**Kick-off: six-rotor food delivery drone with a releasable cool box**

We are a start-up carrying restaurant meals over fixed routes of about 2.5 km. Two partner kitchens are waiting. The first aircraft must reach them soon, and we expect to change details after their first weeks of landings. Plan for 40 aircraft a year.

**The job**
- It carries 2 kg in an insulated, washable box that takes a meal carton of 130 × 180 × 130 mm.
- It lands on a marked spot, leaves the box there and departs with nobody touching it.
- Kitchen staff load it in a hurry. A box offered up 10 mm off centre must still find its place.

**Flight**
- Ready to fly with an empty box: 9 kg.
- A quarter of an hour in the air, out loaded and back empty, with at least 15% of the charge left.
- The electrical system is 22.2 V nominal, to suit our chargers. Loaded hover draws no more than 1,550 W.
- Span over the turning rotors: 1.65 m at most, for our landing bays.
- Light rain on the way must not end a flight.

**Safety**
- The box stays on without power under a 100 N pull. A person can free it when the aircraft is dead.
- If flight control is lost, the loaded aircraft comes down at 6 m/s or less. The structure takes 1,200 N while the fall is arrested.
- A remote stop takes power off every rotor, whatever the flight computer is doing.
- A firm landing puts 250 N on any one ground contact.

**In the field**
- Spent energy storage is exchanged without tools.
- A damaged rotor arm comes off without disturbing the other five.

**Design reasoning**

## Weight and load cases

My mass estimate is 10.6 kg with an empty box, so 12.6 kg loaded. That is over target, and I size everything at the heavier figure.

- Hover: 12.6 × 9.81 / 6 = 20.6 N a rotor. For the structure, full thrust is taken as 40 N.
- Arrested fall: 1,200 N / 12.6 kg = 95 m/s². The loaded box, about 3 kg, then pulls some 300 N.
- Landing: 250 N upward on one foot.

## Rotor size, between span and charge

Ideal hover power is T^1.5 / √(2ρA). For 123.6 N on six 457 mm discs, in air of 1.2 kg/m³, that is 894 W. At 57% overall efficiency it becomes 1,570 W. All options keep 43 mm between tips and use 444 Wh, with half of the quarter-hour flown empty at 77% of the loaded power.

| Propeller | Loaded hover | Charge left | Span | Result |
|---|---|---|---|---|
| 381 mm | 1,880 W | 6% | 1.23 m | fails on power and reserve |
| **457 mm** | **1,570 W** | **22%** | **1.46 m** | chosen, though 20 W over |
| 559 mm | 1,280 W | 36% | 1.76 m | too wide |

The motors sit on a 1,000 mm circle. Each needs 0.48 N m in hover (214 W at the shaft, 4,220 rpm) and is rated for 0.5, with 0.87 N m at peak, which gives 20.6 × 0.87 / 0.48 = 37 N of thrust. Drive is direct. A 483 mm propeller would bring hover down to 1,480 W, but asks 0.51 N m of the motor.

## A hub that takes arms, cargo and arrest

| Hub | Bending stiffness | Mass over a 314 mm hexagon, before windows |
|---|---|---|
| One solid plate | needs 21.5 mm of aluminium | 5.0 kg |
| **Two 1.2 mm plates, 36 mm apart** | same | 0.55 kg |

The plates are riveted to six webs between the arms and two beams from front to rear. A spring-launched parachute stands in the middle. Its four bridle legs end on eye bolts through the beams, 300 N each, and the bolts break at 4 kN. Four posts in line with the same beams carry the cargo latch, so the outer shells carry neither cargo nor arrest loads.

The canopy has 8 m² of cloth, with a drag coefficient of about 0.8. It comes down at √(2 × 123.6 / (1.2 × 8 × 0.8)) = 5.7 m/s, where 6 m² would reach 6.5. The launcher is 190 mm tall, so that the pack has 148 mm of its length. A 6 m² pack takes 108 mm, so the larger one is packed no tighter. Cloth and tube cost some 0.1 kg more than for 6 m², and the tall tube hides more sky from the satellite antennas, which stand on opposite sides of it.

## Arms and legs

The arms are 25 × 1 mm tube in 7075, rising 5°. Full thrust gives 40 N × 288 mm = 11.5 N m at the clamp, or 26 MPa, and 34 MPa at the holes just outside it. Landing governs: at the leg bracket's dowel hole, 250 N × 249 mm on a 317 mm³ section gives 196 MPa, before local concentration.

Four fixed legs splay 30°. At the socket's mouth the moment is 250 N × 207 mm = 52 N m. A 12 × 1 mm tube would see 589 MPa, beyond 7075's yield of about 480. A 16 × 1 mm tube sees 311 MPa. Its bolt hole lies on the neutral axis.

Carbon tube and plate would be lighter. I choose aluminium because its sheet bends into channels and takes clinch nuts, and holes do not splinter it. That choice costs mass.

## Holding the box without power

A winch would set the box down softly but adds a drum, line and brake to an aircraft already overweight. An electromagnet lets go when power fails. I use two hooks under steel strikers on the lid.

- Each hook's seat lies almost under its pivot, so little of the load tries to open it. At 150 N its 7.5 × 7 mm neck sees about 26 MPa.
- What opening force remains pushes the link against the servo horn, past dead centre and onto a stop.
- Opening under a hanging box takes 2 × 15 N × 0.2 × 36/24 × 12 mm = 0.11 N m. The servo is rated at 0.65 and stalls at 2.
- A cord to a ring behind the shell's window turns the horn by hand.
- Four guide pins with 3 mm tips enter 26 mm funnels, so a box can start 11.5 mm off.

The released box falls 58 mm. Pins and strikers need 35 mm to part, which leaves 23 mm when the aircraft lifts off.

## The cool box

A formed shell and liner hold 8 mm of foam between them, joined by a printed collar. The box hangs from its lid by a hinge and a quarter-turn catch. A guard on the aircraft straddles the catch's knob, so the catch cannot turn in flight and a box with an open catch will not latch.

## Pieces, materials, processes

At 40 a year I avoid hard tooling, apart from simple formers and one small rubber mould.

| Pieces | Material | Process and what it asks |
|---|---|---|
| Hub and latch plates, motor seats | 6061-T6 | laser; flat, with clinch nuts where the sheet is thin |
| Webs, beams | 5052-H32 | laser and bend; plain channels |
| Arm clamps, hook forks; hooks | 6061-T6; 7075-T6 | milling; few setups |
| Arm and leg tubes | 7075-T6 | sawn, drilled in jigs |
| Pods, brackets, battery trays, latch mounts, hood | PA12 | nylon powder printing; play at fits |
| Box collar, lid, handle | PA12, lacquered | the same; pores closed for washing |
| Bowl and cover; box shell; liner | ASA; HDPE; HIPS | vacuum forming; draft, no undercuts |
| Feet | EPDM | moulded, stretched on |
| Posts, guide pins, hook pins | 6061, acetal, 303 stainless | bar work |
| Strikers | 304 stainless | laser and bend |

Motors, propellers, speed controllers, batteries, parachute launcher, servo, radios and sensors are bought.

## Power and leads

Two 22.2 V, 10 Ah packs in parallel feed a power board under the hub: 1,570 / 22.2 = 71 A in hover. Each arm has its own fuse and electronic switch. Those switches conduct only while a loop through the panel switch, the receiver's relay and the parachute's relay is closed. The flight controller is not in that loop.

The receiver's relay latches. Fed through the flight controller's ports, the receiver could lose its supply with the relay closed, and the remote stop would be gone. So a 5 V converter on the power board feeds both the receiver and the loop, over one lead. If it fails, the loop opens too: the rotors stop and the parachute, which has its own cell, brings the aircraft down.

Power wires run inside the arms, either side of printed guides that keep the cross pins off them. The compass sits on a leg, away from the motor currents.

## Building and servicing

Each arm is finished and wired on the bench. The hub is riveted, the arms slide into their clamps, then boards, latch, deck units and shells follow. Propellers go on after testing.

An arm comes out with cover, hood and bowl off: unplug its leads, undo five screws, lift its cross sleeve and slide it out. Batteries lie on the deck under a cover held by six thumb screws, with straps and hand plugs.

## Verdict on each target

- **2 kg and the carton:** met. A rotor gives 37 N where loaded hover takes 20.6 N. Inside its rounded edges the floor is 145 × 204 mm, with 148 mm of height under the catch.
- **Insulation and washing:** to be tested.
- **9 kg:** missed, at about 10.6 kg. Carbon arms, legs and plates are the first remedy, with other nuts than clinch nuts, and once tests show that their drilled holes bear the landing and arrest loads. In aluminium these weigh about 1.1 kg, of which carbon saves some 0.5 kg; that leaves 10.1 kg. Will that do for the first aircraft, or which equipment may the start-up give up?
- **Quarter of an hour, 15% left:** 22% by calculation; to be flown.
- **1,550 W at 22.2 V:** missed by 20 W by calculation, if the 57% efficiency holds; to be flown. The larger canopy costs those watts, and I put the descent first. With the carbon frame, at 12.1 kg loaded, hover would take 1,570 × (12.1 / 12.6)^1.5 = 1,480 W. Motor torque in hover is tight too: 0.48 of 0.5 N m, or 0.46 with carbon, so the motors' heat must be measured.
- **Span:** met, 1.46 m of 1.65 m.
- **10 mm off centre:** met, 11.5 mm.
- **Landing on the mark:** not shown. Camera, rangefinder and computer are fitted; their accuracy is to be flown.
- **Leaving the box unaided:** the mechanism has the torque; the 58 mm drop is to be tried with real meals.
- **Hand release:** to be tested, since the cord must also turn the dead servo's gears.
- **100 N without power:** the hooks hold by calculation, since 50 N each is a third of the load above. The nylon lid, hinge and keeper are still to be worked out. In an arrested fall the collar's keeper may rise about 6 mm, an estimate to be tested; a deeper keeper would stiffen it.
- **1,200 N:** to be tested. The open canopy pulls 0.5 × 1.2 × 8 × 0.8 × v², which reaches 1,200 N at 17.7 m/s. From 10 m/s of forward flight that leaves about 1.5 s of fall in which to open. Wind shortens this, and the snatch of the lines is not in the sum. I expect spots at the rivets to come near yield, so the hub is inspected after every deployment. Opening time and snatch must be worked out before release, and the beams and webs thickened if the load proves higher.
- **6 m/s:** not certain yet. The 5.7 m/s on 8 m² of cloth rests on a guessed drag coefficient; below 0.72 it is missed, and needs more cloth. Drop tests must settle this, and the least height for opening.
- **250 N landing:** tubes and bracket hold once by calculation; the arm clamp and hub are to be tested. The nylon bracket is expected to fail near 380 N, so harder landings call for inspection. Repeated landings are open: at the arm's dowel hole, concentration makes 196 MPa about 490, past yield. Fatigue must be calculated, and the tube thickened if it falls short.
- **Remote stop:** the circuit does it, whether the flight controller hangs or has lost its supply; to be tested with that controller unplugged, and over the whole 2.5 km route, since the radio's range is unproven.
- **Battery exchange and arm change:** met.
- **Light rain:** to be tested. Pods drain and the arm tubes' outer ends are sealed, but the bowl is open underneath, so its boards need a coating that isn't in the model yet.
- **40 a year:** the processes chosen suit it; build hours are still to be counted.

## Mass and tests before the first flight

The model that follows still has the aluminium frame. Its mass holds up the release, until the aircraft meets 9 kg or a figure that the start-up has accepted, and hovers on 1,550 W. The tests of the remote stop and the parachute hold it up too, because people under the route depend on them.

design.py (build123d, millimetres) builds the pieces and their assembly, and ends with product, the parts list, where each made piece names the folder of its shop programs. Its other words: bodies: what moves as one, the first standing still; joins: how the copies of a body hold; joints: a tree, each at 0 in the pose drawn; after: joints that move first; holds_by: the pair that keeps a setting, or hand, or load; lifted: off the floor for this move; stops: copies that meet at the end of a range; loops: pins that close a linkage; followers: pushed along until they touch; cables: drawn only; order: each copy with the way it comes from, and how far; show: about six seconds of the product at work; comes_out: pulls right out; carries: the load of its use; yearly: how many are made in a year; spec: the ratings, loads, sizes and flows of such a product; turn: leaves its place by turning; drives: what moves each axis; tools: tool points with their payload; balances: it walks, flies, swims or balances. Part 1 of 4:

FILE: design.py
"""Six-rotor food delivery drone with a releasable cool box. The front is -y, the port side +x."""
from functools import cache
from math import asin, atan2, cos, degrees, hypot, radians, sin, sqrt, tan

from build123d import *


# Arms and legs. Stations lie along the arm, from the centre line.
ARMS = (0, 60, 120, 180, 240, 300)  # port side, port rear, starboard rear, starboard side, starboard front, port front
LEG_ARMS, FRONT_ARMS = (60, 120, 240, 300), (240, 300)
BLADE_ANGLES = (39, 108, 125, 95, 102, 88)
ARM_Z, DIHEDRAL = 396, 5  # the arm axes meet at this height
ARM_D, ARM_WALL, ARM_START, ARM_END = 25, 1, 143, 461
MOTOR_STATION, LEG_STATION, LEAD_STATION, SIDE_LEAD_STATION = 505, 245, 294, 246
CROSS_SLEEVE, CROSS_HOLE, BOLT_HOLE = (6, 3.2), 6.2, 3.2  # the sleeve pins the arm in its clamp, and keeps the cross bolt from crushing it
LEAD_HOLE, GROMMET_D, GROMMET_BORE = 8, 10.5, 5  # lamp and sensor leads leave the tube here; the hole passes a 4-way JST GH plug
MOUTH_BORE, MOUTH_L, MOUTH_FLANGE = 19, 6, 1.5  # bush that keeps the wires off the tube's inner end
FEED_AT, SIGNAL_AT, FEED_D = (6.8, -3), (6.2, 3.5), 3.4  # where the wires lie in the tube, either side of its pins
LEG_SPLAY, LEG_D, LEG_WALL, LEG_START, LEG_REACH = 30, 16, 1, 22, 478
LEG_SOCKET_D, LEG_SOCKET_BORE, LEG_SOCKET_END, LEG_BOLT_AT = 22, LEG_D + 0.3, 64, 55  # the leg is bonded in its socket, and bolted
FOOT_D, FOOT_L, FOOT_R, FOOT_LIP, FOOT_FLOOR, FOOT_BORE = 24, 32, 7, 2, 6, LEG_D - 0.6  # the foot is stretched onto its tube
BRACKET_X, BRACKET_W, BRACKET_H, BRACKET_SCREWS = (-15, 27), 42, 20, (-10, 22)
CLAMP_SCREW_Y, CLAMP_GAP = 16.5, 1
KEY_X, KEY_D, KEY_L, KEY_HOLE, KEY_SOCKET = -10, 5, 35, 5.1, 5.3  # dowel through arm and bracket, which keeps a leg from swinging

# Clearance holes, pilot holes and inserts
M2_CLEAR, M25_CLEAR, M3_CLEAR, M4_CLEAR = 2.4, 2.9, 3.4, 4.5
RIVET_HOLE, BUTTON_HOLE = 3.3, 12.2
INSERT_HOLE, INSERT_L, TAPPING_PILOT, CLINCH_HOLE, CLINCH_HOLE_M4 = 4, 6, 2.3, 4.2, 5.4
LEAD_IN = 0.4

# Motor pod, about the motor's axis: x along the arm, half width, top, bottom, corner radius
POD_ROWS = ((-85, 14.5, 14.5, -14.5, 13.5), (-72, 14.5, 14.5, -14.5, 13.5), (-59, 15.5, 14.5, -14.5, 12.5), (-46, 19.5, 14.5, -14.5, 10.5),
            (-33, 22.5, 12.5, -14, 8), (-18, 23.5, 10.5, -13, 7), (0, 23.5, 10.5, -13, 7), (16, 23.5, 10.5, -13, 7), (29, 23, 10, -13, 7),
            (38, 21, 9, -12.5, 7), (43, 17.5, 7.5, -11, 6.5), (46, 12, 5, -8.5, 5))
POD_EARS, POD_EAR_D, POD_EAR_H = (-79, -50), 8, 7
POD_BORE, POD_BOLT_X, POD_BOLT_SEAT = ARM_D + 0.2, -64, 15  # the tube is bonded in the pod's top, and bolted through both halves
POD_SCREW_SEAT, EAR_SCREW_SEAT = -8.3, -5
POD_DRAINS, DRAIN_D = ((-34, 0), (0, 16), (0, -16), (29, 0)), 3  # at the floor's low end, beside the speed controller and ahead of it
SEAT_Z, SEAT_T, SEAT_SIZE, SEAT_SCREWS, SEAT_BORE = 8, 4, (44, 43), (17, 16.5), 12
ESC_SIZE, ESC_X, ESC_Z, ESC_FINS = (48, 24, 8), -4, -10.5, (30, 20, 2.5)

# Outrunner 4612: four M3 on a 25 mm circle; propeller seat with a 4 mm pilot and two M3 at 12 mm
MOTOR_Z, MOTOR_D, MOTOR_H, MOTOR_BASE_D, MOTOR_BASE_T = SEAT_Z + SEAT_T, 53, 24, 46, 4.5
MOTOR_CIRCLE, MOTOR_SHAFT, PILOT_D, PROP_SCREW_PITCH = 25, 6, 4, 12
STATOR_D, STATOR_BORE, STATOR_Z, STATOR_H, SLOTS, POLES, AIR_GAP, MAGNET_T = 46, 19, 7, 12, 12, 14, 0.4, 1
MOTOR_BEARING, MOTOR_BEARING_Z = (15, 5), (1.5, 13)  # two 696-ZZ
PROP_HUB_D, PROP_HUB_H, PROP_PITCH, PROP_CAP_D, PROP_CAP_T = 28, 8, 155, 22, 3
BLADE_ROWS = ((10, 17, 5.5), (28, 22, 5), (50, 33, 4.2), (75, 39, 3.6), (105, 38, 3), (140, 33, 2.5), (175, 26, 2), (205, 19, 1.5), (221, 13, 1.2), (228.5, 6, 0.8))  # radius, chord, thickness

PLATE_T, LOWER_TOP, UPPER_Z, LOWER_R, UPPER_R = 1.2, 394, 430, 168, 221
LOWER_Z, DECK_Z, HUB_H = LOWER_TOP - PLATE_T, UPPER_Z + PLATE_T, UPPER_Z - LOWER_TOP
RING, BAY_X, SIDE_BAY, BAR_W, BAY_R = (139, 157), 38, (56, 138, 114), 12, 4  # the plates' six-sided ring, the windows between the beams and those beside them
DECK_BAYS, DECK_RIM = ((-122, -78), (-66, -55), (-41, 41), (55, 66), (81, 127)), 184
OPEN_BAYS, BRACED_BAYS, BRACE_W = ((-83, -39), (81, 133)), ((-131, -95), (-27, 27), (39, 69)), 8  # of the lower plate
WEB_T, WEB_FLANGE, WEB_HOLE_AT, WEB_AT, WEB_L, WEB_RIVETS = 0.8, 13, 6.5, 142, 114, (-50.5, 0, 50.5)
WEB_WINDOW, WEB_WINDOWS = 20, (-34, 0, 34)
BEAM_L, BEAM_RIVETS, BEAM_WINDOWS = 282, (-134.5, -88, -58, 58, 88, 134.5), (-88, -60, -14, 14, 60, 88)
ROOT_R, ROOT_L, ROOT_W, ROOT_BAND, ROOT_WAIST, ROOT_WALL, ROOT_BEVEL = 183, 66, 41, 12, 29.6, 2, 5.5
ROOT_SCREW_X, CAP_SCREW_Y = (ROOT_L - ROOT_BAND) / 2, 8.6
ROOT_MID_Z, ROOT_HALF = (LOWER_TOP + UPPER_Z) / 2, HUB_H / 2
POST_AT, POST_AF, POST_L, POST_TAP, SPACER_D, SPACER_BORE = (48, 112), 8, 114, 13, 8, 4.2
ANCHOR_Y, EYE_BORE, EYE_WIRE = 34, 10, 4  # the parachute's eye bolts go through the beams, in line with the posts
LATCH_T = 2
LATCH_Z = LOWER_Z - POST_L - LATCH_T
LATCH_TOP = LATCH_Z + LATCH_T

# The packs lie in trays on the deck, free on all sides once the cover is off
PACK_SIZE, PACK_X, TRAY_T, TRAY_RIM, TRAY_SCREWS = (65, 165, 58), 90.5, 4, (2, 9), (20, 66)
STRAP_Y, STRAP_W, STRAP_T, STRAP_Z = 44, 20, 1.5, 2
PAD_D, PAD_T = 12, 1  # pads over the trays' screws, on which the packs lie
PACK_Z = TRAY_T + PAD_T
TRAY_SOCKET_Y, TRAY_SOCKET_H, TRAY_SOCKET_SEAT, TRAY_SOCKET_SCREWS = -100, 22, 10, 29
PACK_LEAD_Y, PACK_LEAD_BOW, PACK_LEAD_Z, PACK_LEAD_PITCH = -66, 17, (49, 56), 6  # the leads leave the pack's side in a bow that lets the plug be pulled

# Switch panel behind the bowl's window
PANEL_X, PANEL_W, PANEL_T, PANEL_BOTTOM, PANEL_FLANGE, PANEL_SCREWS = 130, 60, 2, 300, 3, (143, 20)
MOTOR_SWITCH_Z, ARMING_Z, CORD_HOLE_Y, PULL_RING, PEG_D = 352, 326, -18, (6, 0.75), 3

# Bowl: corners of its profile (radius, height, rounding), and the socket under each arm (radius, half width, floor, rounding)
TRIM_PLAY = 0.2  # over the rims of formed shells
BOWL_RIM, BOWL_WALL, BOWL_HOLE = UPPER_Z - TRIM_PLAY, 1.2, 220
BOWL_Z = LATCH_Z - BOWL_WALL
BOWL_PROFILE = ((137, BOWL_Z, 9), (166, 385, 90), (219.5, 420, 6), (221, 445, 0))
SOCKET_ROWS, SOCKET_END, SOCKET_BLEND = ((140, 30, 381, 20), (232, 24, 393, 12)), 227, 8
WINDOW_Z, WINDOW_SIZE, WINDOW_R = 335, (54, 78), 15
BOWL_SCREW_AT, HEAD_RELIEF, CAMERA_LEAD_AT, CABLE_HOLE = (20, 119), 10, (-18, -196), 8

# Top cover
GASKET_T, GASKET_R, COVER_WALL, COVER_SCREW_R, COVER_WASHER = 3, (186, 191), 1.2, 196, (9, 4, 2)
COVER_Z, COVER_LAND, COVER_R, COVER_HOLE = DECK_Z + COVER_WASHER[2], 499, 201, 107.2  # the flange lands on the washers that keep its screws, and squeezes its gasket by a third
SEAL_D, SEAL_T = 110, 8  # foam ring on the parachute's launcher; the cover's opening squeezes it by 28%
COVER_PROFILE = ((184, COVER_Z + COVER_WALL, 3), (180, 471, 15), (150, COVER_LAND, 15), (108, COVER_LAND, 20), (70, COVER_LAND + 10, 40), (0, COVER_LAND + 10, 0))
ANTENNA_X, ANTENNA_D, ANTENNA_H, PEDESTAL_H, PEDESTAL_D, PEDESTAL_SCREWS, ANTENNA_SCREWS = 136, 60, 16, 14, 40, 28, 36

# Hood over the landing camera
HOOD_W, HOOD_Y, HOOD_WALL, HOOD_ROOF, HOOD_BROW, HOOD_TIP = 144, -250, 2, 3, 405, (-140, 354)
HOOD_SCREW_R, HOOD_SCREW_ANGLES = 211, (-105, -95, -85, -75)
SHELF_Z, SHELF_Y, CAMERA_AT, CAMERA_SIZE, CAMERA_SCREWS = 398, -219, (-18, -204), (30, 26, 14), 22

# Cool box: height, width, length and corner cut of the shell
SHELL_ROWS = ((58, 184, 244, 26), (99, 189, 263, 29), (102, 192, 266, 30), (124, 195, 272, 31), (127, 198, 275, 32), (226, 209, 287, 33))  # its long sides lean 3 degrees, to leave the tool
SHELL_WALL, SHELL_EDGE, BOX_CORNER = 1.3, 8, 10
LINER_ROWS, LINER_WALL, FOAM_T = ((67.3, 160, 218, 22), (226, 186, 264, 29)), 1, 8
COLLAR_SIZE, COLLAR_Z, COLLAR_SCREW_Z, COLLAR_SCREW_HOLE = (214, 292, 34), (205, 230), 217, 3.2
LID_TOP, LID_WALL, LID_FLANGE, LID_STEP = 254, 1.6, 2.5, 10
HANDLE_W, HANDLE_T, HANDLE_PLAY = 14, 8, 0.4
HANDLE_Z = COLLAR_Z[1] + LID_FLANGE + HANDLE_W / 2
HINGE_AT, HINGE_Y, HINGE_R, KNUCKLE_W, LID_SWING = (-112, COLLAR_Z[1]), 62, 4, (12, 8), 105
COLLAR_PLAY, KNUCKLE_PLAY, HINGE_PIN, HINGE_BORE = 0.6, 0.5, (3, 28), 3.6
CATCH_X, CATCH_REACH, CATCH_Z, KEEPER_X, CATCH_WELL, CATCH_BOSS = 65, 22, 222, 78, 9, 16
SPINDLE_D, SPINDLE_BORE, SPINDLE_FLATS, TONGUE_T = 10, 10.6, 6, 2
WELL_R, KNOB_R, KNOB_T, TAB_W, KEEPER_W, KEEPER_RAMP = 15.4, 12, 2.5, 4, 36, (14, 2.5)
KEEPER_SPAN, COLLAR_RIB_X, COLLAR_RIB_Z, COLLAR_RIB_INSET, CATCH_RIB_T = 120, 72, 210, 3.2, 2.4  # the loaded box hangs on its catch
KNOB_BAR, GUARD_SIZE, GUARD_SCREWS = (5, 11), (20, 16), (41, 9)  # the aircraft's guard straddles the knob's bar
FOAM_FLOOR, FOAM_SIDE, FOAM_END, FOAM_CORNER, LID_FOAM_T = (158, 216, 22), (172, 199, 134), (114, 124, 148), (28, 36, 134), 6
LID_LINER_T, LID_LINER_INSET, LID_SEAL, LID_SEAL_T, LID_SEAL_GROOVE = 0.5, 0.8, (12.5, 16), 3, 2  # the shut lid squeezes its seal by a third

# Box latch
HOOK_Y, HOOK_Z, HOOK_T, HOOK_CRANK, HOOK_NOSE = 75, 303, 7, (5, 24), 6
FORK_W, FORK_GAP, FORK_Y, FORK_WEB, FORK_FOOT, FORK_SCREW_X, PIN_D, BUSH_D = 17, 8.8, (-12, 6), (6, 8), (40, 6), 16, 4, 5.5
STRIKER_T, STRIKER_W, STRIKER_H, STRIKER_SPAN, STRIKER_L, STRIKER_SCREWS, STRIKER_R = 2, 16, 15, 24, 58, 46, 2
BACKING_T = 4
STRIKER_Y = HOOK_Y + 1 - STRIKER_W / 2
GUIDE_AT, GUIDE_D, GUIDE_PIN, GUIDE_SOCKET, GUIDE_DEPTH = (40, 42), 14, 9, 10, 20
GUIDE_FUNNEL = (26, 10)  # mouth and depth: the pins find their sockets from 11 mm aside
GUIDE_LIFT = 1  # pushed up against the guides, the box lets the hooks in under its strikers
GUIDE_L = LATCH_Z - LID_TOP
SERVO_Z, HORN_R, HORN_Z, BALL_X, LATCH_SWING = 306, 12, 318, 8.5, 90
HORN_W, HORN_T, HORN_REACH, BALL_W, BALL_SPACER, ROD_END_L, LINK_ROD = 8, 4, 19, 6, 2, 21, 40
CORD_AT = (16.5, HORN_Z + HORN_T / 2)  # a cord from the horn's end to the switch panel opens the latch without power
BALL_Z = HOOK_Z + HOOK_CRANK[1]
SERVO_EARS, TOWER_SIZE = (-34.85, 14.65), (8.2, 20.4)  # standard servo: holes at 49.5 x 10
SERVO_SCREWS = [(x, y) for x in SERVO_EARS for y in (-5, 5)]
SERVO_POST_SCREWS = [(SERVO_EARS[1], y) for y in (-6.5, 6.5)]
SERVO_MOUNT_SCREWS = [(x, y) for x in (-36, 20) for y in (-18, 18)]
BOX_SWITCH_Y = 24
SWITCH_PITCH, SWITCH_HINGE, SWITCH_PRESS = 9.5, (-8.6, 7.6), 5
SWITCH_SET, SWITCH_NUT_SEAT = 1.5, 3  # each switch is set this far either way, in slots

# Electronics
BOARD_T, STANDOFF_L, HANGER_L = 1.6, 10, 12
BOARD_Z = LOWER_Z - HANGER_L  # both boards hang under the lower plate, their fuses and plugs facing down
POWER_BOARD, POWER_T, POWER_HOLES, MOTOR_SOCKET_X, MOTOR_SOCKET_Y, PACK_SOCKET_X = (76, 148), 2, (33, 25), (-24, 0, 24), 66, 13.5
POWER_FEEDS, POWER_SENSE, POWER_STOPS, POWER_RECEIVER = ((-12, 49), (12, 49)), (0, 36), ((-9, -36), (0, -36)), (10.3, -36)
REGULATOR_BOARD, REGULATOR_Y, REGULATOR_HOLES = (76, 56), -113, (34, 24)
REGULATOR_FEEDS, REGULATOR_LAMPS = ((-24, -22), (-5, -22)), ((17, -23), (25, -23))
REGULATOR_SUPPLIES, REGULATOR_SERVO = ((-22, 23), (-7.5, 23), (7.5, 23)), (22, 23)
CONTROLLER_Y, CONTROLLER_SIZE, CONTROLLER_SCREWS, CONTROLLER_TRAY, DAMPER_AT, DAMPER_SIZE = 104, (44, 84, 15), (17, 30), (72, 72, 2.5), (30, 30), (10, 10)
CONTROLLER_Z = DECK_Z + DAMPER_SIZE[1] + CONTROLLER_TRAY[2]
PORT_PITCH, PORT_ROWS, PLUG_DEPTH, PLUG_PROUD = 9, (4, 11), 3, 3
SIGNAL_PLUG, SUPPLY_PLUG, SERVO_PLUG, STOP_PLUG, RECEIVER_PLUG = (6.3, 4.2), (8, 5), (7.8, 2.7), (5, 4.6), (10, 5)  # no plug enters a socket of another kind
CONNECTORS = {"feed": (7.9, 8.5, 16.5), "supply": (12.5, 6.4, 11), "stop": (7.5, 6.4, 11), "receiver": (10, 6.4, 11), "servo": (9.7, 4.4, 17), "lamp": (5.8, 4.2, 7.3), "sense": (8.3, 4.2, 7.3)}  # on the boards
COMPUTER_Y, COMPUTER_SIZE, COMPUTER_HOLES, COMPUTER_PORTS, MODEM_RISE = -100, (56, 85), (24.5, 29), (19.5, -5), 12
CHUTE_D, CHUTE_H, CHUTE_EARS, CHUTE_EAR_T, CHUTE_PORT_Z, CHUTE_STROKE = 100, 190, (30, 48), 3, 44, 70
BRIDLE_D = 2.5
RECEIVER_SIZE, RECEIVER_AT = (24, 44, 11), (166, 150)  # radius and angle

# Fittings on the arms and on the port rear leg
LAMP_STATION, LAMP_L, LAMP_BOARD, LAMP_Z, LAMP_TIES = 306, 46, (32, 9, 1), -16, 20.5
RADIO_STATION, RADIO_SIZE, RADIO_Z, RADIO_TIES = 268, (70, 28, 13), -18, (-18, 20)
RANGER_STATION, RANGER_CLAMP_L, RANGER_AT, RANGER_D, RANGER_H = 235, 10, (5.5, -13, -23), 28, 15
COMPASS_AT, COMPASS_BOX, COMPASS_WALL, COMPASS_SLEEVE = (197, 304, 148), (52, 52, 24), 1.6, (272, 324)
LEG_TIE_AT = 175

UP = (Align.CENTER, Align.CENTER, Align.MIN)
DOWN = (Align.CENTER, Align.CENTER, Align.MAX)
FLIP = Rot(180, 0, 0)


def corners(x, y):
    return [(x, y), (-x, y), (-x, -y), (x, -y)]


def polar(r, angle):
    return r * cos(radians(angle)), r * sin(radians(angle))


def on_arm(angle, station=0):
    """x runs out along the arm's axis."""
    return Rot(0, 0, angle) * Pos(0, 0, ARM_Z) * Rot(0, -DIHEDRAL, 0) * Pos(station, 0, 0)


LEG_TILT = Rot(0, DIHEDRAL - LEG_SPLAY, 0)


def on_leg(angle):
    """-z runs down the leg from the arm's axis."""
    return on_arm(angle, LEG_STATION) * LEG_TILT


def lead_in(d, size=LEAD_IN):
    """Chamfers the mouth of a hole that runs down from the current locations."""
    Cone(d / 2 - size, d / 2 + size, 2 * size, align=DOWN, mode=Mode.SUBTRACT)


def rounded_outline(points):
    """A face through (x, y, corner radius)."""
    with BuildSketch(mode=Mode.PRIVATE) as outline:
        Polygon(*[p[:2] for p in points], align=None)
        for x, y, r in points:
            if r:
                fillet(outline.vertices().sort_by_distance((x, y, 0))[0], r)
    face = outline.sketch.face()
    return face if face.normal_at().Z > 0 else -face


def shifted(points, by):
    """The open line through (x, y, corner radius), moved to its left."""
    ways = [(Vector(*b[:2]) - Vector(*a[:2])).normalized() for a, b in zip(points, points[1:])]
    moved = []
    for (x, y, r), before, after in zip(points, [ways[0], *ways], [*ways, ways[-1]]):
        step = (before + after).rotate(Axis.Z, 90) * (by / (1 + before.dot(after)))
        moved.append((x + step.X, y + step.Y, r and r - (by if before.cross(after).Z > 0 else -by)))
    return moved


def octagon(width, length, cut, inset=0):
    """The box's outline: a rectangle with its corners cut off."""
    x, y, c = width / 2 - inset, length / 2 - inset, cut - inset * (2 - sqrt(2))
    quarter = [(x, y - c), (x - c, y)]
    half = quarter + [(-u, v) for u, v in quarter[::-1]]
    return rounded_outline([(u, v, max(BOX_CORNER - inset, 2)) for u, v in half + [(-u, -v) for u, v in half]])


# ---------------------------------------------------------------- shells

def socket_section(radius, half, floor, rounding, inset):
    top, draft = BOWL_PROFILE[-1][1], 3
    half, floor = half - inset, floor + inset
    return Plane.YZ.offset(radius) * rounded_outline([(-half, floor, rounding - inset), (half, floor, rounding - inset), (half + draft, top, 0), (-half - draft, top, 0)])


@cache
def bowl_form(inset):
    """The solid inside the bowl's skin, running on past the rim."""
    profile = shifted([(0, BOWL_Z, 0), *BOWL_PROFILE], inset)
    with BuildPart() as socket:
        loft([socket_section(*row, inset) for row in SOCKET_ROWS], ruled=True)
    with BuildPart() as form:
        bell = revolve(Rot(0, 0, 30) * Plane.XZ.location * rounded_outline([*profile, (0, profile[-1][1], 0)]), Axis.Z)
        with PolarLocations(0, len(ARMS)):
            add(socket.part)
        fillet(new_edges(bell, *[Rot(0, 0, a) * socket.part for a in ARMS], combined=form.part).filter_by(lambda e: e.bounding_box().min.Z < UPPER_Z + 5), SOCKET_BLEND + inset)
    return form.part


@cache
def socket_hexagon():
    with BuildSketch(mode=Mode.PRIVATE) as trim:
        RegularPolygon(SOCKET_END, len(ARMS), major_radius=False, rotation=30)
    return trim.sketch


def make_bowl():
    with BuildPart() as bowl:
        add(bowl_form(0))
        add(bowl_form(BOWL_WALL), mode=Mode.SUBTRACT)
        extrude(socket_hexagon(), BOWL_RIM, mode=Mode.INTERSECT)
        with Locations((0, 0, BOWL_Z)):
            Cylinder(BOWL_HOLE / 2, 10, mode=Mode.SUBTRACT)
            with Locations(*corners(*POST_AT)):
                Cylinder(HEAD_RELIEF / 2, 6, mode=Mode.SUBTRACT)  # round the heads of the latch plate's screws
            with Locations(*corners(*BOWL_SCREW_AT)):
                Cylinder(M3_CLEAR / 2, 6, mode=Mode.SUBTRACT)
        with BuildSketch(Plane.YZ.offset(BOWL_HOLE / 2)):  # window over the switch panel
            with Locations((0, WINDOW_Z)):
                RectangleRounded(*WINDOW_SIZE, WINDOW_R)
        extrude(amount=80, mode=Mode.SUBTRACT)
        with Locations((*CAMERA_LEAD_AT, SHELF_Z)):
            Cylinder(CABLE_HOLE / 2, 20, align=UP, mode=Mode.SUBTRACT)
    return bowl.part


def cover_line(inset):
    return shifted([(COVER_R, COVER_PROFILE[0][1], 0), *COVER_PROFILE], inset)


COVER_SCREWS = [polar(COVER_SCREW_R, a + 30) for a in ARMS]
ANTENNA_HOLES = [(x, y) for x in (ANTENNA_X, -ANTENNA_X) for y in (-PEDESTAL_SCREWS / 2, PEDESTAL_SCREWS / 2)]


def make_cover():
    with BuildPart() as cover:
        revolve(Plane.XZ * rounded_outline(cover_line(0) + cover_line(COVER_WALL)[::-1]), Axis.Z)
        with BuildSketch(Plane.XY.offset(COVER_LAND - 5)):
            Circle(COVER_HOLE / 2)
            with Locations(*ANTENNA_HOLES):
                Circle(M3_CLEAR / 2)
            with Locations((ANTENNA_X, 0), (-ANTENNA_X, 0)):
                Circle(CABLE_HOLE / 2)
        extrude(amount=30, mode=Mode.SUBTRACT)
        with Locations(*[(x, y, COVER_Z) for x, y in COVER_SCREWS]):
            Cylinder(M4_CLEAR / 2, 4, mode=Mode.SUBTRACT)
    return cover.part


def make_gasket():
    with BuildPart() as gasket:
        Cylinder(GASKET_R[1], GASKET_T, align=UP)
        Cylinder(GASKET_R[0], GASKET_T, align=UP, mode=Mode.SUBTRACT)
    return gasket.part


ANCHORS = corners(POST_AT[0], ANCHOR_Y)
BRIDLE_LEGS = [tuple(Vector(anchor).normalized() * (CHUTE_D + BRIDLE_D) / 2)[:2] for anchor in ANCHORS]


def make_launcher_seal():
    with BuildPart() as seal:
        with BuildSketch():
            Circle(SEAL_D / 2)
            Circle(CHUTE_D / 2 + 0.05, mode=Mode.SUBTRACT)
            with Locations(*BRIDLE_LEGS):
                Circle(BRIDLE_D / 2 + 0.4, mode=Mode.SUBTRACT)
        extrude(amount=SEAL_T)
    return seal.part


HOOD_SCREWS = [polar(HOOD_SCREW_R, a) for a in HOOD_SCREW_ANGLES]
CAMERA_HOLES = [(CAMERA_AT[0] + x, CAMERA_AT[1] - 5) for x in (-CAMERA_SCREWS / 2, CAMERA_SCREWS / 2)]


def make_hood():
    roof, (tip_y, tip_z) = DECK_Z + HOOD_ROOF, HOOD_TIP
    with BuildPart() as hood:
        with BuildSketch(Plane.YZ):
            Polygon((HOOD_Y, HOOD_BROW), (tip_y, tip_z), (tip_y, roof), (HOOD_Y, roof), align=None)
        extrude(amount=HOOD_W / 2, both=True)
        fillet(hood.edges().filter_by(Axis.Z).group_by(Axis.Y)[0], 2.5)
        with Locations((0, HOOD_Y + HOOD_WALL, DECK_Z)):
            Box(HOOD_W - 2 * HOOD_WALL, 120, 100, align=(Align.CENTER, Align.MIN, Align.MAX), mode=Mode.SUBTRACT)
        with BuildSketch(Plane.XZ.offset(-tip_y)):  # flange that lies on the bowl, arched over the camera's view
            Polygon(*[(side * x, z) for side in (1, -1) for x, z in ((36, SHELF_Z - 10), (52, SHELF_Z - 22), (HOOD_W / 2 - 3, tip_z + 10), (HOOD_W / 2 - 1, tip_z + 10), (HOOD_W / 2 - 1, SHELF_Z + 1))[::side]], align=None)
        add(extrude(amount=70, dir=(0, -1, 0), mode=Mode.PRIVATE) & bowl_form(-2.4))
        with Locations((0, SHELF_Y, SHELF_Z)):  # camera shelf between the cheeks
            Box(HOOD_W - HOOD_WALL, 60, 2.5, align=(Align.CENTER, Align.MIN, Align.MIN))
        add(bowl_form(-0.6) & Pos(0, 0, DECK_Z) * Box(300, 600, 200, align=DOWN, mode=Mode.PRIVATE), mode=Mode.SUBTRACT)
        with Locations((0, 0, UPPER_Z - 0.5)):
            Cylinder(UPPER_R + 0.5, PLATE_T + 0.5, align=UP, mode=Mode.SUBTRACT)
            Cylinder(COVER_R + 2, 20, align=UP, mode=Mode.SUBTRACT)
        with Locations(*[(x, y, DECK_Z) for x, y in HOOD_SCREWS]):
            Cylinder(M3_CLEAR / 2, HOOD_ROOF, align=UP, mode=Mode.SUBTRACT)
        with Locations((0, 0, SHELF_Z)):
            with Locations(*CAMERA_HOLES):
                Cylinder(M3_CLEAR / 2, 8, mode=Mode.SUBTRACT)
            with Locations(CAMERA_LEAD_AT):
                Cylinder(CABLE_HOLE / 2, 8, mode=Mode.SUBTRACT)
    return hood.part


def make_antenna_pedestal():
    with BuildPart() as pedestal:
        with BuildSketch(Plane.XZ):
            Polygon((0, 0), (7, 0), (7, PEDESTAL_H - 5), (24, PEDESTAL_H - 2), (24, PEDESTAL_H), (0, PEDESTAL_H), align=None)
        revolve()
        with BuildSketch():
            SlotOverall(PEDESTAL_D, 14, rotation=90)
        extrude(amount=3)
        Hole(CABLE_HOLE / 2)
        with Locations((0, PEDESTAL_SCREWS / 2), (0, -PEDESTAL_SCREWS / 2)):
            Cylinder(4, INSERT_L + 2, align=UP)
            Cylinder(INSERT_HOLE / 2, INSERT_L + 2, align=UP, mode=Mode.SUBTRACT)
        with Locations((ANTENNA_SCREWS / 2, 0, PEDESTAL_H), (-ANTENNA_SCREWS / 2, 0, PEDESTAL_H)):
            Cylinder(4, 5, align=DOWN)
            Cylinder(M3_CLEAR / 2, 5, align=DOWN, mode=Mode.SUBTRACT)
    return pedestal.part


# ---------------------------------------------------------------- arms, pods and legs

CROSS_BOLT_R = ROOT_R - ROOT_SCREW_X
CROSS_BOLT_STATION = CROSS_BOLT_R / cos(radians(DIHEDRAL))
POD_BOLT_STATION, KEY_STATION = MOTOR_STATION + POD_BOLT_X, LEG_STATION + KEY_X


def arm_tube(lead_station):
    with BuildPart() as tube:
        with BuildSketch(Plane.YZ.offset(ARM_START)):
            Circle(ARM_D / 2)
            Circle(ARM_D / 2 - ARM_WALL, mode=Mode.SUBTRACT)
        extrude(amount=ARM_END - ARM_START)
        with Locations(Pos(CROSS_BOLT_STATION, 0, 0) * Rot(0, DIHEDRAL, 0)):
            Cylinder(CROSS_HOLE / 2, 2 * ARM_D, mode=Mode.SUBTRACT)
        with Locations((POD_BOLT_STATION, 0, 0)):
            Cylinder(BOLT_HOLE / 2, 2 * ARM_D, mode=Mode.SUBTRACT)
        with Locations((lead_station, 0, 0)):
            Cylinder(LEAD_HOLE / 2, ARM_D, align=DOWN, mode=Mode.SUBTRACT)
    return tube.part


def make_arm_tube():
    with BuildPart() as tube:
        add(arm_tube(LEAD_STATION))
        with Locations((KEY_STATION, 0, 0)):
            Cylinder(KEY_HOLE / 2, 2 * ARM_D, mode=Mode.SUBTRACT)
    return tube.part


def make_side_arm_tube():
    return arm_tube(SIDE_LEAD_STATION)


BUSH_R, ALONG_X = ARM_D / 2 - ARM_WALL - 0.1, (0, 90, 0)
CROSS_GUIDE = (Pos(CROSS_BOLT_STATION - ARM_START, 0, 0) * Rot(0, DIHEDRAL, 0), CROSS_HOLE)


def pin_guides(*guides):
    """Tubes on a spine that runs from x = 0, one at each (place, hole): they lead the pins through the arm, and keep them from its wires."""
    reach = guides[-1][0].position.X
    with BuildPart() as divider:
        with Locations((reach / 2, 0, 0)):
            Box(abs(reach), 1.6, 6)
        for place, d in guides:
            with Locations(place):
                Cylinder(d / 2 + 1.2, ARM_D + 2)
                Cylinder(d / 2 + 0.2, ARM_D + 2, mode=Mode.SUBTRACT)
        Cylinder(BUSH_R, 4 * abs(reach), rotation=ALONG_X, mode=Mode.INTERSECT)
    return divider.part


def mouth_bush(*guides):
    """About the tube's inner end."""
    with BuildPart() as bush:
        Cylinder(ARM_D / 2 - 0.3, MOUTH_FLANGE, rotation=ALONG_X, align=DOWN)
        Cylinder(BUSH_R, MOUTH_L, rotation=ALONG_X, align=UP)
        Cylinder(MOUTH_BORE / 2, 3 * MOUTH_L, rotation=ALONG_X, mode=Mode.SUBTRACT)
        fillet(bush.edges().filter_by(GeomType.CIRCLE).group_by(SortBy.RADIUS)[0], 0.8)
        with Locations((MOUTH_L / 2, 0, 0)):
            Box(MOUTH_L - 2, 1.6, MOUTH_BORE + 1)
        add(pin_guides(*guides))
    return bush.part


def make_tube_bush():
    return mouth_bush(CROSS_GUIDE, (Pos(KEY_STATION - ARM_START, 0, 0), KEY_HOLE))


def make_side_tube_bush():
    return mouth_bush(CROSS_GUIDE)


def make_end_bush():
    """Shuts the tube's outer end against rain; the wires are sealed in its holes with silicone."""
    with BuildPart() as bush:
        Cylinder(BUSH_R, 3, rotation=ALONG_X, align=DOWN)
        with BuildSketch(Plane.YZ):
            with Locations(FEED_AT, (-FEED_AT[0], FEED_AT[1]), SIGNAL_AT):
                Circle(FEED_D / 2 + 0.3)
        extrude(amount=-3, mode=Mode.SUBTRACT)
        add(pin_guides((Pos(POD_BOLT_STATION - ARM_END, 0, 0), BOLT_HOLE)))
    return bush.part


@cache
def pod_form():
    with BuildPart() as pod:
        for x, half, top, bottom, rounding in POD_ROWS:
            with BuildSketch(Plane.YZ.offset(x)):
                with Locations((0, (top + bottom) / 2)):
                    RectangleRounded(2 * half, top - bottom, rounding)
        loft()
        with Locations(*POD_EAR_HOLES):
            Cylinder(POD_EAR_D / 2, 2 * POD_EAR_H)
        with Locations((POD_BOLT_X, 0)):
            Cylinder(POD_EAR_D / 2, 2 * POD_BOLT_SEAT)
            Hole(M3_CLEAR / 2)
        with Locations(Pos(ARM_END - MOTOR_STATION, 0, 0) * Rot(0, 90, 0)):
            Cylinder(POD_BORE / 2, 50, align=DOWN, mode=Mode.SUBTRACT)
            Cylinder(ARM_D / 2 - 2.5, 16, mode=Mode.SUBTRACT)  # cable way through the tube's stop
        with BuildSketch(Plane.XY.offset(ESC_Z)):  # room for the speed controller
            RectangleRounded(76, 37, 11)
            with Locations(*corners(*SEAT_SCREWS)):
                Circle(4.2, mode=Mode.SUBTRACT)
        extrude(amount=SEAT_Z - 2.5 - ESC_Z, mode=Mode.SUBTRACT)
        with Locations(*corners(*SEAT_SCREWS)):
            Cylinder(M3_CLEAR / 2, 40, mode=Mode.SUBTRACT)
        with BuildSketch(Plane.YZ.offset(30)):  # air slot in the nose
            with Locations((0, -1.5)):
                SlotOverall(17, 7)
        extrude(amount=20, mode=Mode.SUBTRACT)
    return pod.part


POD_EAR_HOLES = [(x, y) for x in POD_EARS for y in (-CLAMP_SCREW_Y, CLAMP_SCREW_Y)]


def make_pod_top():
    with BuildPart() as top:
        add(pod_form())
        split(bisect_by=Plane.XY, keep=Keep.TOP)
        with BuildSketch(Plane.XY.offset(SEAT_Z)):
            RectangleRounded(SEAT_SIZE[0] + 0.6, 60, 1)
        extrude(amount=10, mode=Mode.SUBTRACT)
        with BuildSketch():  # round the motor's screws and leads
            Circle(MOTOR_CIRCLE / 2 + 4)
            with Locations((17, 0)):
                RectangleRounded(14, 14, 2)
        extrude(amount=SEAT_Z, mode=Mode.SUBTRACT)
        with Locations(*[(x, y, POD_EAR_H) for x, y in POD_EAR_HOLES]):
            Cylinder(INSERT_HOLE / 2, INSERT_L, align=DOWN, mode=Mode.SUBTRACT)
            Cylinder(M3_CLEAR / 2, POD_EAR_H, align=DOWN, mode=Mode.SUBTRACT)
            Cylinder(3, 10, align=UP, mode=Mode.SUBTRACT)
        with Locations(*[(ESC_X + x, y, SEAT_Z - 2) for x, y in corners(21.5, 10.5)]):
            Box(3, 3, SEAT_Z - 2.4 - ESC_Z - ESC_SIZE[2], align=DOWN)  # fingers that keep the speed controller in, should its bedding let go
    return top.part


def make_pod_cover():
    with BuildPart() as cover:
        add(pod_form())
        split(bisect_by=Plane.XY, keep=Keep.BOTTOM)
        with Locations((ESC_X, 0, ESC_Z)):
            Box(ESC_SIZE[0] + 3.6, ESC_SIZE[1] + 3.6, 3, align=UP)
            Box(ESC_SIZE[0] + 0.6, ESC_SIZE[1] + 0.6, 3, align=UP, mode=Mode.SUBTRACT)
            Box(ESC_FINS[0] + 1, ESC_FINS[1] + 1, 10, align=DOWN, mode=Mode.SUBTRACT)  # window for its fins
        with Locations(*[(x, y, ESC_Z) for x, y in POD_DRAINS]):
            Cylinder(DRAIN_D / 2, 6, align=DOWN, mode=Mode.SUBTRACT)
        with Locations(*[(x, y, POD_SCREW_SEAT) for x, y in corners(*SEAT_SCREWS)], *[(x, y, EAR_SCREW_SEAT) for x, y in POD_EAR_HOLES]):
            Cylinder(3, 12, align=DOWN, mode=Mode.SUBTRACT)
            Cylinder(M3_CLEAR / 2, 20, mode=Mode.SUBTRACT)
    return cover.part


MOTOR_SCREWS = [polar(MOTOR_CIRCLE / 2, a) for a in range(45, 360, 90)]


def seat_outline():
    x, y = SEAT_SIZE[0] / 2, SEAT_SIZE[1] / 2
    waist = 14.5
    return rounded_outline([(x, y, 4), (11, y, 4), (7, waist, 3.5), (-7, waist, 3.5), (-11, y, 4), (-x, y, 4), (-x, 10.5, 4), (-waist, 6.5, 3.5), (-waist, -6.5, 3.5), (-x, -10.5, 4),
                            (-x, -y, 4), (-11, -y, 4), (-7, -waist, 3.5), (7, -waist, 3.5), (11, -y, 4), (x, -y, 4), (x, -10.5, 4), (waist, -6.5, 3.5), (waist, 6.5, 3.5), (x, 10.5, 4)])


def make_motor_seat():
    with BuildPart() as seat:
        extrude(seat_outline(), SEAT_T)
        Hole(SEAT_BORE / 2)
        with Locations(*MOTOR_SCREWS):
            Hole(M3_CLEAR / 2)
        with Locations(*corners(*SEAT_SCREWS)):
            Hole(1.5)  # M3
    return seat.part


def blade_section(radius, chord, thickness, hand):
    pitch = min(degrees(atan2(PROP_PITCH, 6.28 * radius)), 0.55 * radius - 4, 22)
    back = [(0.35, 0), (0.28, 0.5), (0.05, 0.85), (-0.3, 0.65), (-0.65, 0.1)]
    face = [(-0.65, -0.1), (-0.3, 0.05), (0.05, -0.15), (0.28, -0.3), (0.35, 0)]
    with BuildSketch(mode=Mode.PRIVATE) as section:
        with BuildLine():
            Spline(*[(hand * u * chord, (v - 0.3) * thickness) for u, v in back])
            Line(*[(hand * u * chord, (v - 0.3) * thickness) for u, v in (back[-1], face[0])])
            Spline(*[(hand * u * chord, (v - 0.3) * thickness) for u, v in face])
        make_face()
    return Plane.YZ.offset(radius) * Pos(0, PROP_HUB_H / 2 + 0.025 * radius) * Rot(0, 0, hand * pitch) * section.sketch.face()


def make_propeller(hand):
    """hand 1 turns anticlockwise seen from above, -1 clockwise."""
    with BuildPart() as blade:
        loft([blade_section(*row, hand) for row in BLADE_ROWS])
    with BuildPart() as propeller:
        Cylinder(PROP_HUB_D / 2, PROP_HUB_H, align=UP)
        with PolarLocations(0, 2):
            add(blade.part)
        Hole(PILOT_D / 2 + 0.02)
        with GridLocations(PROP_SCREW_PITCH, 0, 2, 1):
            Hole(M3_CLEAR / 2 - 0.1)
    return propeller.part


def make_propeller_cap():
    with BuildPart() as cap:
        Cylinder(PROP_CAP_D / 2, PROP_CAP_T, align=UP)
        with GridLocations(PROP_SCREW_PITCH, 0, 2, 1):
            Hole(M3_CLEAR / 2)
    return cap.part


BRACKET_HOLES = [(x, y) for x in BRACKET_SCREWS for y in (-CLAMP_SCREW_Y, CLAMP_SCREW_Y)]
CAP_SCREW_SEAT, NUT_SEAT, NUT_POCKET = 8, 7, 5.9
LEG_BOLT = Pos(0, 0, -LEG_BOLT_AT) * Rot(-90, 0, 0)  # square to the plane in which the leg bends, so that its holes lie on the tube's neutral axis
LEG_FLAT = LEG_SOCKET_D / 2 - 0.75


def clamp_half(x0, x1, holes, lower):
    """Half of a square block round the arm tube: the lower one takes the nuts, the upper one the screws' heads."""
    with BuildPart() as half:
        with Locations(((x0 + x1) / 2, 0, CLAMP_GAP / 2)):
            Box(x1 - x0, BRACKET_W, BRACKET_H - CLAMP_GAP / 2, align=UP)
        fillet(half.edges().filter_by(Axis.X).group_by(Axis.Z)[-1], 1.5)
        Cylinder(ARM_D / 2, 100, rotation=(0, 90, 0), mode=Mode.SUBTRACT)
        with Locations(*holes):
            Hole(M3_CLEAR / 2)
        with BuildSketch(Plane.XY.offset(NUT_SEAT if lower else CAP_SCREW_SEAT)):
            with Locations(*holes):
                if lower:
                    RegularPolygon(NUT_POCKET / 2, 6, major_radius=False)
                else:
                    Circle(3.1)
        extrude(amount=BRACKET_H, mode=Mode.SUBTRACT)
    return FLIP * half.part if lower else half.part


def make_leg_bracket():
    with BuildPart() as socket:
        for depth, d in ((14, LEG_SOCKET_D + 10), (30, LEG_SOCKET_D + 6), (46, LEG_SOCKET_D + 1), (LEG_SOCKET_END, LEG_SOCKET_D)):
            with BuildSketch(Plane.XY.offset(-depth)):
                Circle(d / 2)
        loft()
    with BuildPart() as bracket:
        add(LEG_TILT * socket.part)
        split(bisect_by=Plane.XY.offset(2 - BRACKET_H), keep=Keep.BOTTOM)
        add(clamp_half(*BRACKET_X, BRACKET_HOLES, True))
        with Locations(LEG_TILT * Pos(0, 0, -LEG_START)):
            Cylinder(LEG_SOCKET_BORE / 2, 60, align=DOWN, mode=Mode.SUBTRACT)
        with Locations(LEG_TILT * Pos(0, 0, -LEG_SOCKET_END) * FLIP):
            lead_in(LEG_SOCKET_BORE, 1)
        with Locations((KEY_X, 0, 0)):
            Cylinder(KEY_SOCKET / 2, KEY_L, mode=Mode.SUBTRACT)
        with Locations(LEG_TILT * LEG_BOLT):
            Cylinder(M3_CLEAR / 2, 40, mode=Mode.SUBTRACT)
            with Locations(Pos(0, 0, LEG_FLAT), FLIP * Pos(0, 0, LEG_FLAT)):
                Cylinder(4, 5, align=UP, mode=Mode.SUBTRACT)  # flats for head and nut
    return bracket.part


def make_bracket_cap():
    with BuildPart() as cap:
        add(clamp_half(*BRACKET_X, BRACKET_HOLES, False))
        with BuildSketch(Plane.XY.offset(BRACKET_H)):  # lightening pockets
            with Locations((sum(BRACKET_X) / 2, 0)):
                with GridLocations(0, 2 * CLAMP_SCREW_Y, 1, 2):
                    RectangleRounded(21, 5, 2)
        extrude(amount=-16, mode=Mode.SUBTRACT)
        with BuildSketch(Plane.XY.offset(BRACKET_H)):
            with Locations((sum(BRACKET_X) / 2 + 4.5, 0)):
                RectangleRounded(27, 22, 3)
        extrude(amount=-4.5, mode=Mode.SUBTRACT)
        with Locations((KEY_X, 0, 0)):
            Cylinder(KEY_SOCKET / 2, KEY_L + 2, mode=Mode.SUBTRACT)
    return cap.part


LEG_END = LEG_REACH - FOOT_FLOOR


def make_leg_tube():
    with BuildPart() as tube:
        with BuildSketch(Plane.XY.offset(-LEG_END)):
            Circle(LEG_D / 2)
            Circle(LEG_D / 2 - LEG_WALL, mode=Mode.SUBTRACT)
        extrude(amount=LEG_END - LEG_START)
        with Locations(LEG_BOLT):
            Cylinder(BOLT_HOLE / 2, 2 * LEG_D, mode=Mode.SUBTRACT)
    return tube.part


def make_foot():
    bore = FOOT_BORE / 2
    with BuildPart() as foot:
        revolve(Plane.XZ * rounded_outline([(0, 0, 0), (FOOT_D / 2, 0, FOOT_R), (FOOT_D / 2, FOOT_L, FOOT_LIP), (bore, FOOT_L, 0.8), (bore, FOOT_FLOOR, 0), (0, FOOT_FLOOR, 0)]), Axis.Z)
    return foot.part


# ---------------------------------------------------------------- cool box

def tub_form(rows, inset, past=0):
    """The solid inside a skin lofted through the box's outlines, running on past the rim."""
    (z0, *low), *middle, (z1, *high) = rows
    below = rows[-2]
    high = [b + (b - a) * past / (z1 - below[0]) for a, b in zip(below[1:], high)]
    low = [a + (b - a) * inset / (rows[1][0] - z0) for a, b in zip(low, rows[1][1:])]
    with BuildPart() as tub:
        loft([Pos(0, 0, z) * octagon(*size, inset) for z, *size in ((z0 + inset, *low), *middle, (z1 + past, *high))], ruled=True)
        fillet(tub.edges().group_by(Axis.Z)[0], SHELL_EDGE - inset)
    return tub.part


def corner_screws():
    """On the collar's four cut corners, z pointing out."""
    width, length, cut = COLLAR_SIZE
    return [Pos(x, y, COLLAR_SCREW_Z) * Rot(0, 0, 45 + 90 * k) * Rot(0, 90, 0) for k, (x, y) in enumerate(corners((width - cut) / 2, (length - cut) / 2))]


def make_box_shell():
    with BuildPart() as shell:
        add(tub_form(SHELL_ROWS, 0))
        add(tub_form(SHELL_ROWS, SHELL_WALL, 2), mode=Mode.SUBTRACT)
        with Locations(*corner_screws()):
            Cylinder(COLLAR_SCREW_HOLE / 2, 16, mode=Mode.SUBTRACT)
    return shell.part


def make_box_liner():
    with BuildPart() as liner:
        add(tub_form(LINER_ROWS, 0))
        add(tub_form(LINER_ROWS, LINER_WALL, 2), mode=Mode.SUBTRACT)
    return liner.part


def make_floor_foam():
    with BuildPart() as foam:
        extrude(octagon(*FOAM_FLOOR), FOAM_T)
    return foam.part


def make_wall_foam(size):
    low, high, height = size
    with BuildPart() as foam:
        with BuildSketch():
            Polygon((-low / 2, 0), (low / 2, 0), (high / 2, height), (-high / 2, height), align=None)
            fillet(vertices(), 3)
        extrude(amount=FOAM_T)
    return foam.part


def on_liner_wall(x, y):
    """Flat on the outside of the liner's wall or cut corner that faces (x, y)."""
    low, high = (Vector(x * (width - abs(y) * cut) / 2, y * (length - abs(x) * cut) / 2, z) for z, width, length, cut in LINER_ROWS)
    out = Vector(-y, x, 0).cross(high - low)
    return Plane(low, x_dir=(high - low).cross(out), z_dir=out).location * Pos(0, SHELL_EDGE, 0)


KNUCKLES = [y + side * (sum(KNUCKLE_W) / 2 + KNUCKLE_PLAY) for y in (-HINGE_Y, HINGE_Y) for side in (-1, 1)]


def lid_seal_outline(play=0):
    return octagon(*COLLAR_SIZE, LID_SEAL[0] - play) - octagon(*COLLAR_SIZE, LID_SEAL[1] + play)


def make_lid_seal():
    with BuildPart() as seal:
        extrude(lid_seal_outline(), LID_SEAL_T)
    return seal.part


def make_box_collar():
    low, high = COLLAR_Z
    rim, mouth, lip = SHELL_ROWS[-1], LINER_ROWS[-1], LINER_WALL + 2.9
    hinge_x, hinge_z = HINGE_AT
    with BuildPart() as collar:
        extrude(Pos(0, 0, low) * octagon(*COLLAR_SIZE), high - low)
        extrude(Pos(0, 0, low) * octagon(*rim[1:], -COLLAR_PLAY), rim[0] + TRIM_PLAY - low, mode=Mode.SUBTRACT)
        extrude(Pos(0, 0, CATCH_Z) * octagon(*mouth[1:], LINER_WALL + 0.9), high - CATCH_Z)  # lip inside the liner
        extrude(Pos(0, 0, low) * octagon(*mouth[1:], lip), high - low, mode=Mode.SUBTRACT)
        with BuildSketch(Plane.YZ.offset(KEEPER_X)):  # keeper for the lid's catch; its ramp draws the lid down
            y, end, (run, rise) = KEEPER_W / 2, KEEPER_SPAN / 2, KEEPER_RAMP
            Polygon((-end, CATCH_Z), (y - run, CATCH_Z), (y, CATCH_Z + rise), (end, CATCH_Z + rise), (end, high), (-end, high), align=None)
        extrude(amount=mouth[1] / 2 - 3 - KEEPER_X)
        with BuildSketch(Plane.XY.offset(CATCH_Z)):  # the keeper's ends run out into the lip
            Polygon((KEEPER_X, y), (mouth[1] / 2 - lip, end), (KEEPER_X, end), align=None)
            mirror(about=Plane.XZ)
        extrude(amount=high - CATCH_Z, mode=Mode.SUBTRACT)
        with BuildSketch(Plane.XY.offset(COLLAR_RIB_Z)):  # rib between shell and liner, which leads the keeper's pull to the corner screws
            add(octagon(*rim[1:], COLLAR_RIB_INSET) - octagon(*mouth[1:], -COLLAR_PLAY))
            split(bisect_by=Plane.YZ.offset(COLLAR_RIB_X), keep=Keep.TOP)
        extrude(amount=high - COLLAR_RIB_Z)
        with Locations(*corner_screws()):
            with Locations((-3.5, 0, -5.4)):
                Box(17, 12, 9, align=DOWN)  # boss behind the shell
            Cylinder(TAPPING_PILOT / 2, 14.4, align=DOWN, mode=Mode.SUBTRACT)  # the screw bites on both sides of the shell, and pins it
        extrude(Pos(0, 0, high) * lid_seal_outline(0.2), -LID_SEAL_GROOVE, mode=Mode.SUBTRACT)
        wall = -COLLAR_SIZE[0] / 2 + 1
        for y in KNUCKLES:
            with BuildSketch(Plane.XZ.offset(-y)):
                with Locations(HINGE_AT):
                    Circle(HINGE_R)
                Polygon((hinge_x - HINGE_R, hinge_z), (hinge_x - HINGE_R, hinge_z - 8), (wall, hinge_z - 20), (wall, hinge_z), align=None)
                with Locations(HINGE_AT):
                    Circle(HINGE_PIN[0] / 2, mode=Mode.SUBTRACT)
            extrude(amount=KNUCKLE_W[1] / 2, both=True)
    return collar.part

def lid_block(inset, top):
    """The lid above its flange: stepped in on the port half, where the handle lies."""
    base = COLLAR_Z[1]
    with BuildPart() as block:
        extrude(Pos(0, 0, base) * octagon(*COLLAR_SIZE, inset), top - base)
        split(bisect_by=Plane.YZ.offset(-HANDLE_W / 2 - inset), keep=Keep.BOTTOM)
        extrude(Pos(0, 0, base) * octagon(*COLLAR_SIZE, LID_STEP + inset), top - base)
    return block.part


STRIKER_HOLES = corners(STRIKER_SCREWS / 2, STRIKER_Y)
HANDLE_PIVOT_Y, LID_FOAM_Z = COLLAR_SIZE[1] / 2 - LID_STEP, COLLAR_Z[1] + LID_LINER_T
HANDLE_PIVOTS = [Rot(0, 0, turn) * Pos(0, HANDLE_PIVOT_Y, HANDLE_Z) * Rot(-90, 0, 0) for turn in (0, 180)]


def make_box_lid():
    base = COLLAR_Z[1]
    hinge_x, hinge_z = HINGE_AT
    under = LID_TOP - LID_WALL
    with BuildPart() as lid:
        add(lid_block(0, LID_TOP))
        extrude(Pos(0, 0, base) * octagon(*COLLAR_SIZE), LID_FLANGE)
        add(lid_block(LID_WALL, under), mode=Mode.SUBTRACT)
        extrude(Pos(0, 0, base) * octagon(*COLLAR_SIZE, LID_LINER_INSET), LID_LINER_T, mode=Mode.SUBTRACT)  # rebate for the liner
        with Locations((0, 0, under)):  # ribs lead the strikers' pull to the walls
            with GridLocations(0, 2 * STRIKER_Y, 1, 2):
                Box(STRIKER_L + 4, STRIKER_W + 6, 2.4, align=DOWN)
            with Locations(*[(-LID_STEP / 2, s * (STRIKER_Y + d), 0) for s in (-1, 1) for d in (-11, 11)]):
                Box(COLLAR_SIZE[0] - LID_STEP - 2, 1.4, under - LID_FOAM_Z - LID_FOAM_T, align=DOWN)
            with GridLocations(STRIKER_L + 4, 0, 2, 1):
                Box(1.4, 2 * HANDLE_PIVOT_Y - 2, 12, align=DOWN)
        with BuildSketch(Plane.XZ):  # rib that keeps the catch's boss upright
            start, end = STRIKER_L / 2 + 2, COLLAR_SIZE[0] / 2 - LID_STEP - 1
            with Locations((start, under)):
                Rectangle(end - start, under - LID_FOAM_Z - LID_FOAM_T, align=(Align.MIN, Align.MAX))
        extrude(amount=CATCH_RIB_T / 2, both=True)
        with Locations(*[(x, y, LID_TOP) for x, y in corners(*GUIDE_AT)]):  # sockets for the guide pins
            Cone(GUIDE_SOCKET / 2 + 2, GUIDE_FUNNEL[0] / 2 + 2, GUIDE_FUNNEL[1], align=DOWN)
            Cylinder(GUIDE_SOCKET / 2 + 2, GUIDE_DEPTH + GUIDE_LIFT + 2, align=DOWN)
            Cone(GUIDE_SOCKET / 2, GUIDE_FUNNEL[0] / 2, GUIDE_FUNNEL[1], align=DOWN, mode=Mode.SUBTRACT)
            Cylinder(GUIDE_SOCKET / 2, GUIDE_DEPTH + GUIDE_LIFT, align=DOWN, mode=Mode.SUBTRACT)
        with Locations(*[(x, y, LID_TOP) for x, y in STRIKER_HOLES]):
            Cylinder(M4_CLEAR / 2, 5, align=DOWN, mode=Mode.SUBTRACT)
        with Locations((CATCH_X, 0, LID_TOP)):
            Cylinder(WELL_R + LID_WALL, CATCH_WELL + 2, align=DOWN)
            Cylinder(CATCH_BOSS / 2, LID_TOP - CATCH_Z, align=DOWN)
            Cylinder(WELL_R, CATCH_WELL, align=DOWN, mode=Mode.SUBTRACT)
            Cylinder(SPINDLE_BORE / 2, LID_TOP - CATCH_Z, align=DOWN, mode=Mode.SUBTRACT)
            with Locations((0, 0, -CATCH_WELL)):
                lead_in(SPINDLE_BORE)
                with Locations((KNOB_R + 2.5, -TAB_W), (-TAB_W, KNOB_R + 2.5)):  # lugs that stop the knob, shut and open
                    Box(TAB_W, TAB_W, 5, align=UP)
        with Locations(*HANDLE_PIVOTS):
            Cylinder(5, 9, align=DOWN)
            Cylinder(INSERT_HOLE / 2, INSERT_L, align=DOWN, mode=Mode.SUBTRACT)
            Cylinder(M3_CLEAR / 2, 9, align=DOWN, mode=Mode.SUBTRACT)
            Cylinder(HANDLE_W / 2 + 0.5, LID_STEP + 1, align=UP, mode=Mode.SUBTRACT)
        wall = -COLLAR_SIZE[0] / 2 + 1
        for y in (-HINGE_Y, HINGE_Y):
            with BuildSketch(Plane.XZ.offset(-y)):
                with Locations(HINGE_AT):
                    Circle(HINGE_R)
                Polygon((hinge_x - HINGE_R, hinge_z), (wall, hinge_z), (wall, hinge_z + 18), (hinge_x - HINGE_R, hinge_z + 7), align=None)
                with Locations(HINGE_AT):
                    Circle(HINGE_BORE / 2, mode=Mode.SUBTRACT)
            extrude(amount=KNUCKLE_W[0] / 2, both=True)
            with Locations(Pos(hinge_x, y, hinge_z) * Rot(0, LID_SWING, 0)):  # stop that lands on the collar's knuckles
                with Locations((-HINGE_R, 0, -3)):
                    Box(5, sum(KNUCKLE_W) + KNUCKLE_W[1], 5, align=(Align.MAX, Align.CENTER, Align.MAX))
    return lid.part


def make_box_handle():
    with BuildPart() as handle:
        extrude(Pos(0, 0, HANDLE_Z) * (octagon(*COLLAR_SIZE) - octagon(*COLLAR_SIZE, HANDLE_T)), HANDLE_W / 2, both=True)
        split(bisect_by=Plane.YZ, keep=Keep.TOP)
        with Locations(*[pivot * Pos(0, 0, HANDLE_PLAY) for pivot in HANDLE_PIVOTS]):
            Cylinder(HANDLE_W / 2, LID_STEP - HANDLE_PLAY, align=UP)
            Cylinder(M4_CLEAR / 2, LID_STEP, align=UP, mode=Mode.SUBTRACT)
            with Locations((0, 0, 5.3)):
                Cylinder(3.9, HANDLE_T, align=UP, mode=Mode.SUBTRACT)
        with BuildSketch(Plane.XY.offset(HANDLE_Z - 1)):  # hollow by which a finger lifts it
            with Locations((COLLAR_SIZE[0] / 2 + 4, 0)):
                SlotOverall(110, 14, rotation=90)
        extrude(amount=-HANDLE_W, mode=Mode.SUBTRACT)
    return handle.part


def make_lid_foam():
    with BuildPart() as foam:
        with BuildSketch():
            add(octagon(*COLLAR_SIZE, LID_STEP + LID_WALL + 0.5))
            with Locations((CATCH_X, 0)):
                Circle(CATCH_BOSS / 2 + 1, mode=Mode.SUBTRACT)
            with Locations(*corners(*GUIDE_AT)):
                Circle(GUIDE_SOCKET / 2 + 2.5, mode=Mode.SUBTRACT)
            with GridLocations(0, 2 * HANDLE_PIVOT_Y, 1, 2):
                RectangleRounded(14, 22, 3, mode=Mode.SUBTRACT)
        extrude(amount=LID_FOAM_T)
    return foam.part


def make_lid_liner():
    """Closes the lid's underside, and is what the food and the seal meet."""
    with BuildPart() as liner:
        extrude(octagon(*COLLAR_SIZE, LID_LINER_INSET + 0.2), LID_LINER_T)
        with Locations((CATCH_X, 0)):
            Hole(CATCH_BOSS / 2 + 0.3)
    return liner.part


CATCH_RING, CATCH_GAP = (SPINDLE_D, 3), 2.4  # a soft O-ring, squeezed by a fifth under the knob, seals it and keeps it set
STUB_L = TONGUE_T - 0.5
KNOB_Z = LID_TOP - CATCH_WELL + CATCH_GAP - CATCH_Z


def spindle_flats(play=0):
    with BuildSketch(mode=Mode.PRIVATE) as flats:
        Circle(SPINDLE_D / 2 + play)
        Rectangle(2 * SPINDLE_D, SPINDLE_FLATS + 2 * play, mode=Mode.INTERSECT)
    return flats.sketch


def make_catch_knob():
    with BuildPart() as knob:
        Cylinder(SPINDLE_D / 2, KNOB_Z, align=UP)
        extrude(spindle_flats(), -STUB_L)
        with Locations((0, 0, KNOB_Z)):
            Cylinder(KNOB_R, KNOB_T, align=UP)
            Box(WELL_R - 0.8, TAB_W, KNOB_T, align=(Align.MIN, Align.CENTER, Align.MIN))  # tab that runs between the lid's lugs
        with BuildSketch(Plane.XY.offset(KNOB_Z)):
            SlotOverall(2 * KNOB_R - 1, KNOB_BAR[0])
        extrude(amount=KNOB_BAR[1])
        fillet(knob.edges().group_by(Axis.Z)[-1], 1.5)
        with Locations((0, 0, -STUB_L)):
            Cylinder(TAPPING_PILOT / 2, 14, align=UP, mode=Mode.SUBTRACT)
    return knob.part


def make_catch_tongue():
    with BuildPart() as tongue:
        with BuildSketch():
            with Locations((CATCH_REACH / 2 - 4, 0)):
                SlotOverall(CATCH_REACH + 8, 16)
            add(spindle_flats(0.25), mode=Mode.SUBTRACT)
        extrude(amount=TONGUE_T)
    return tongue.part
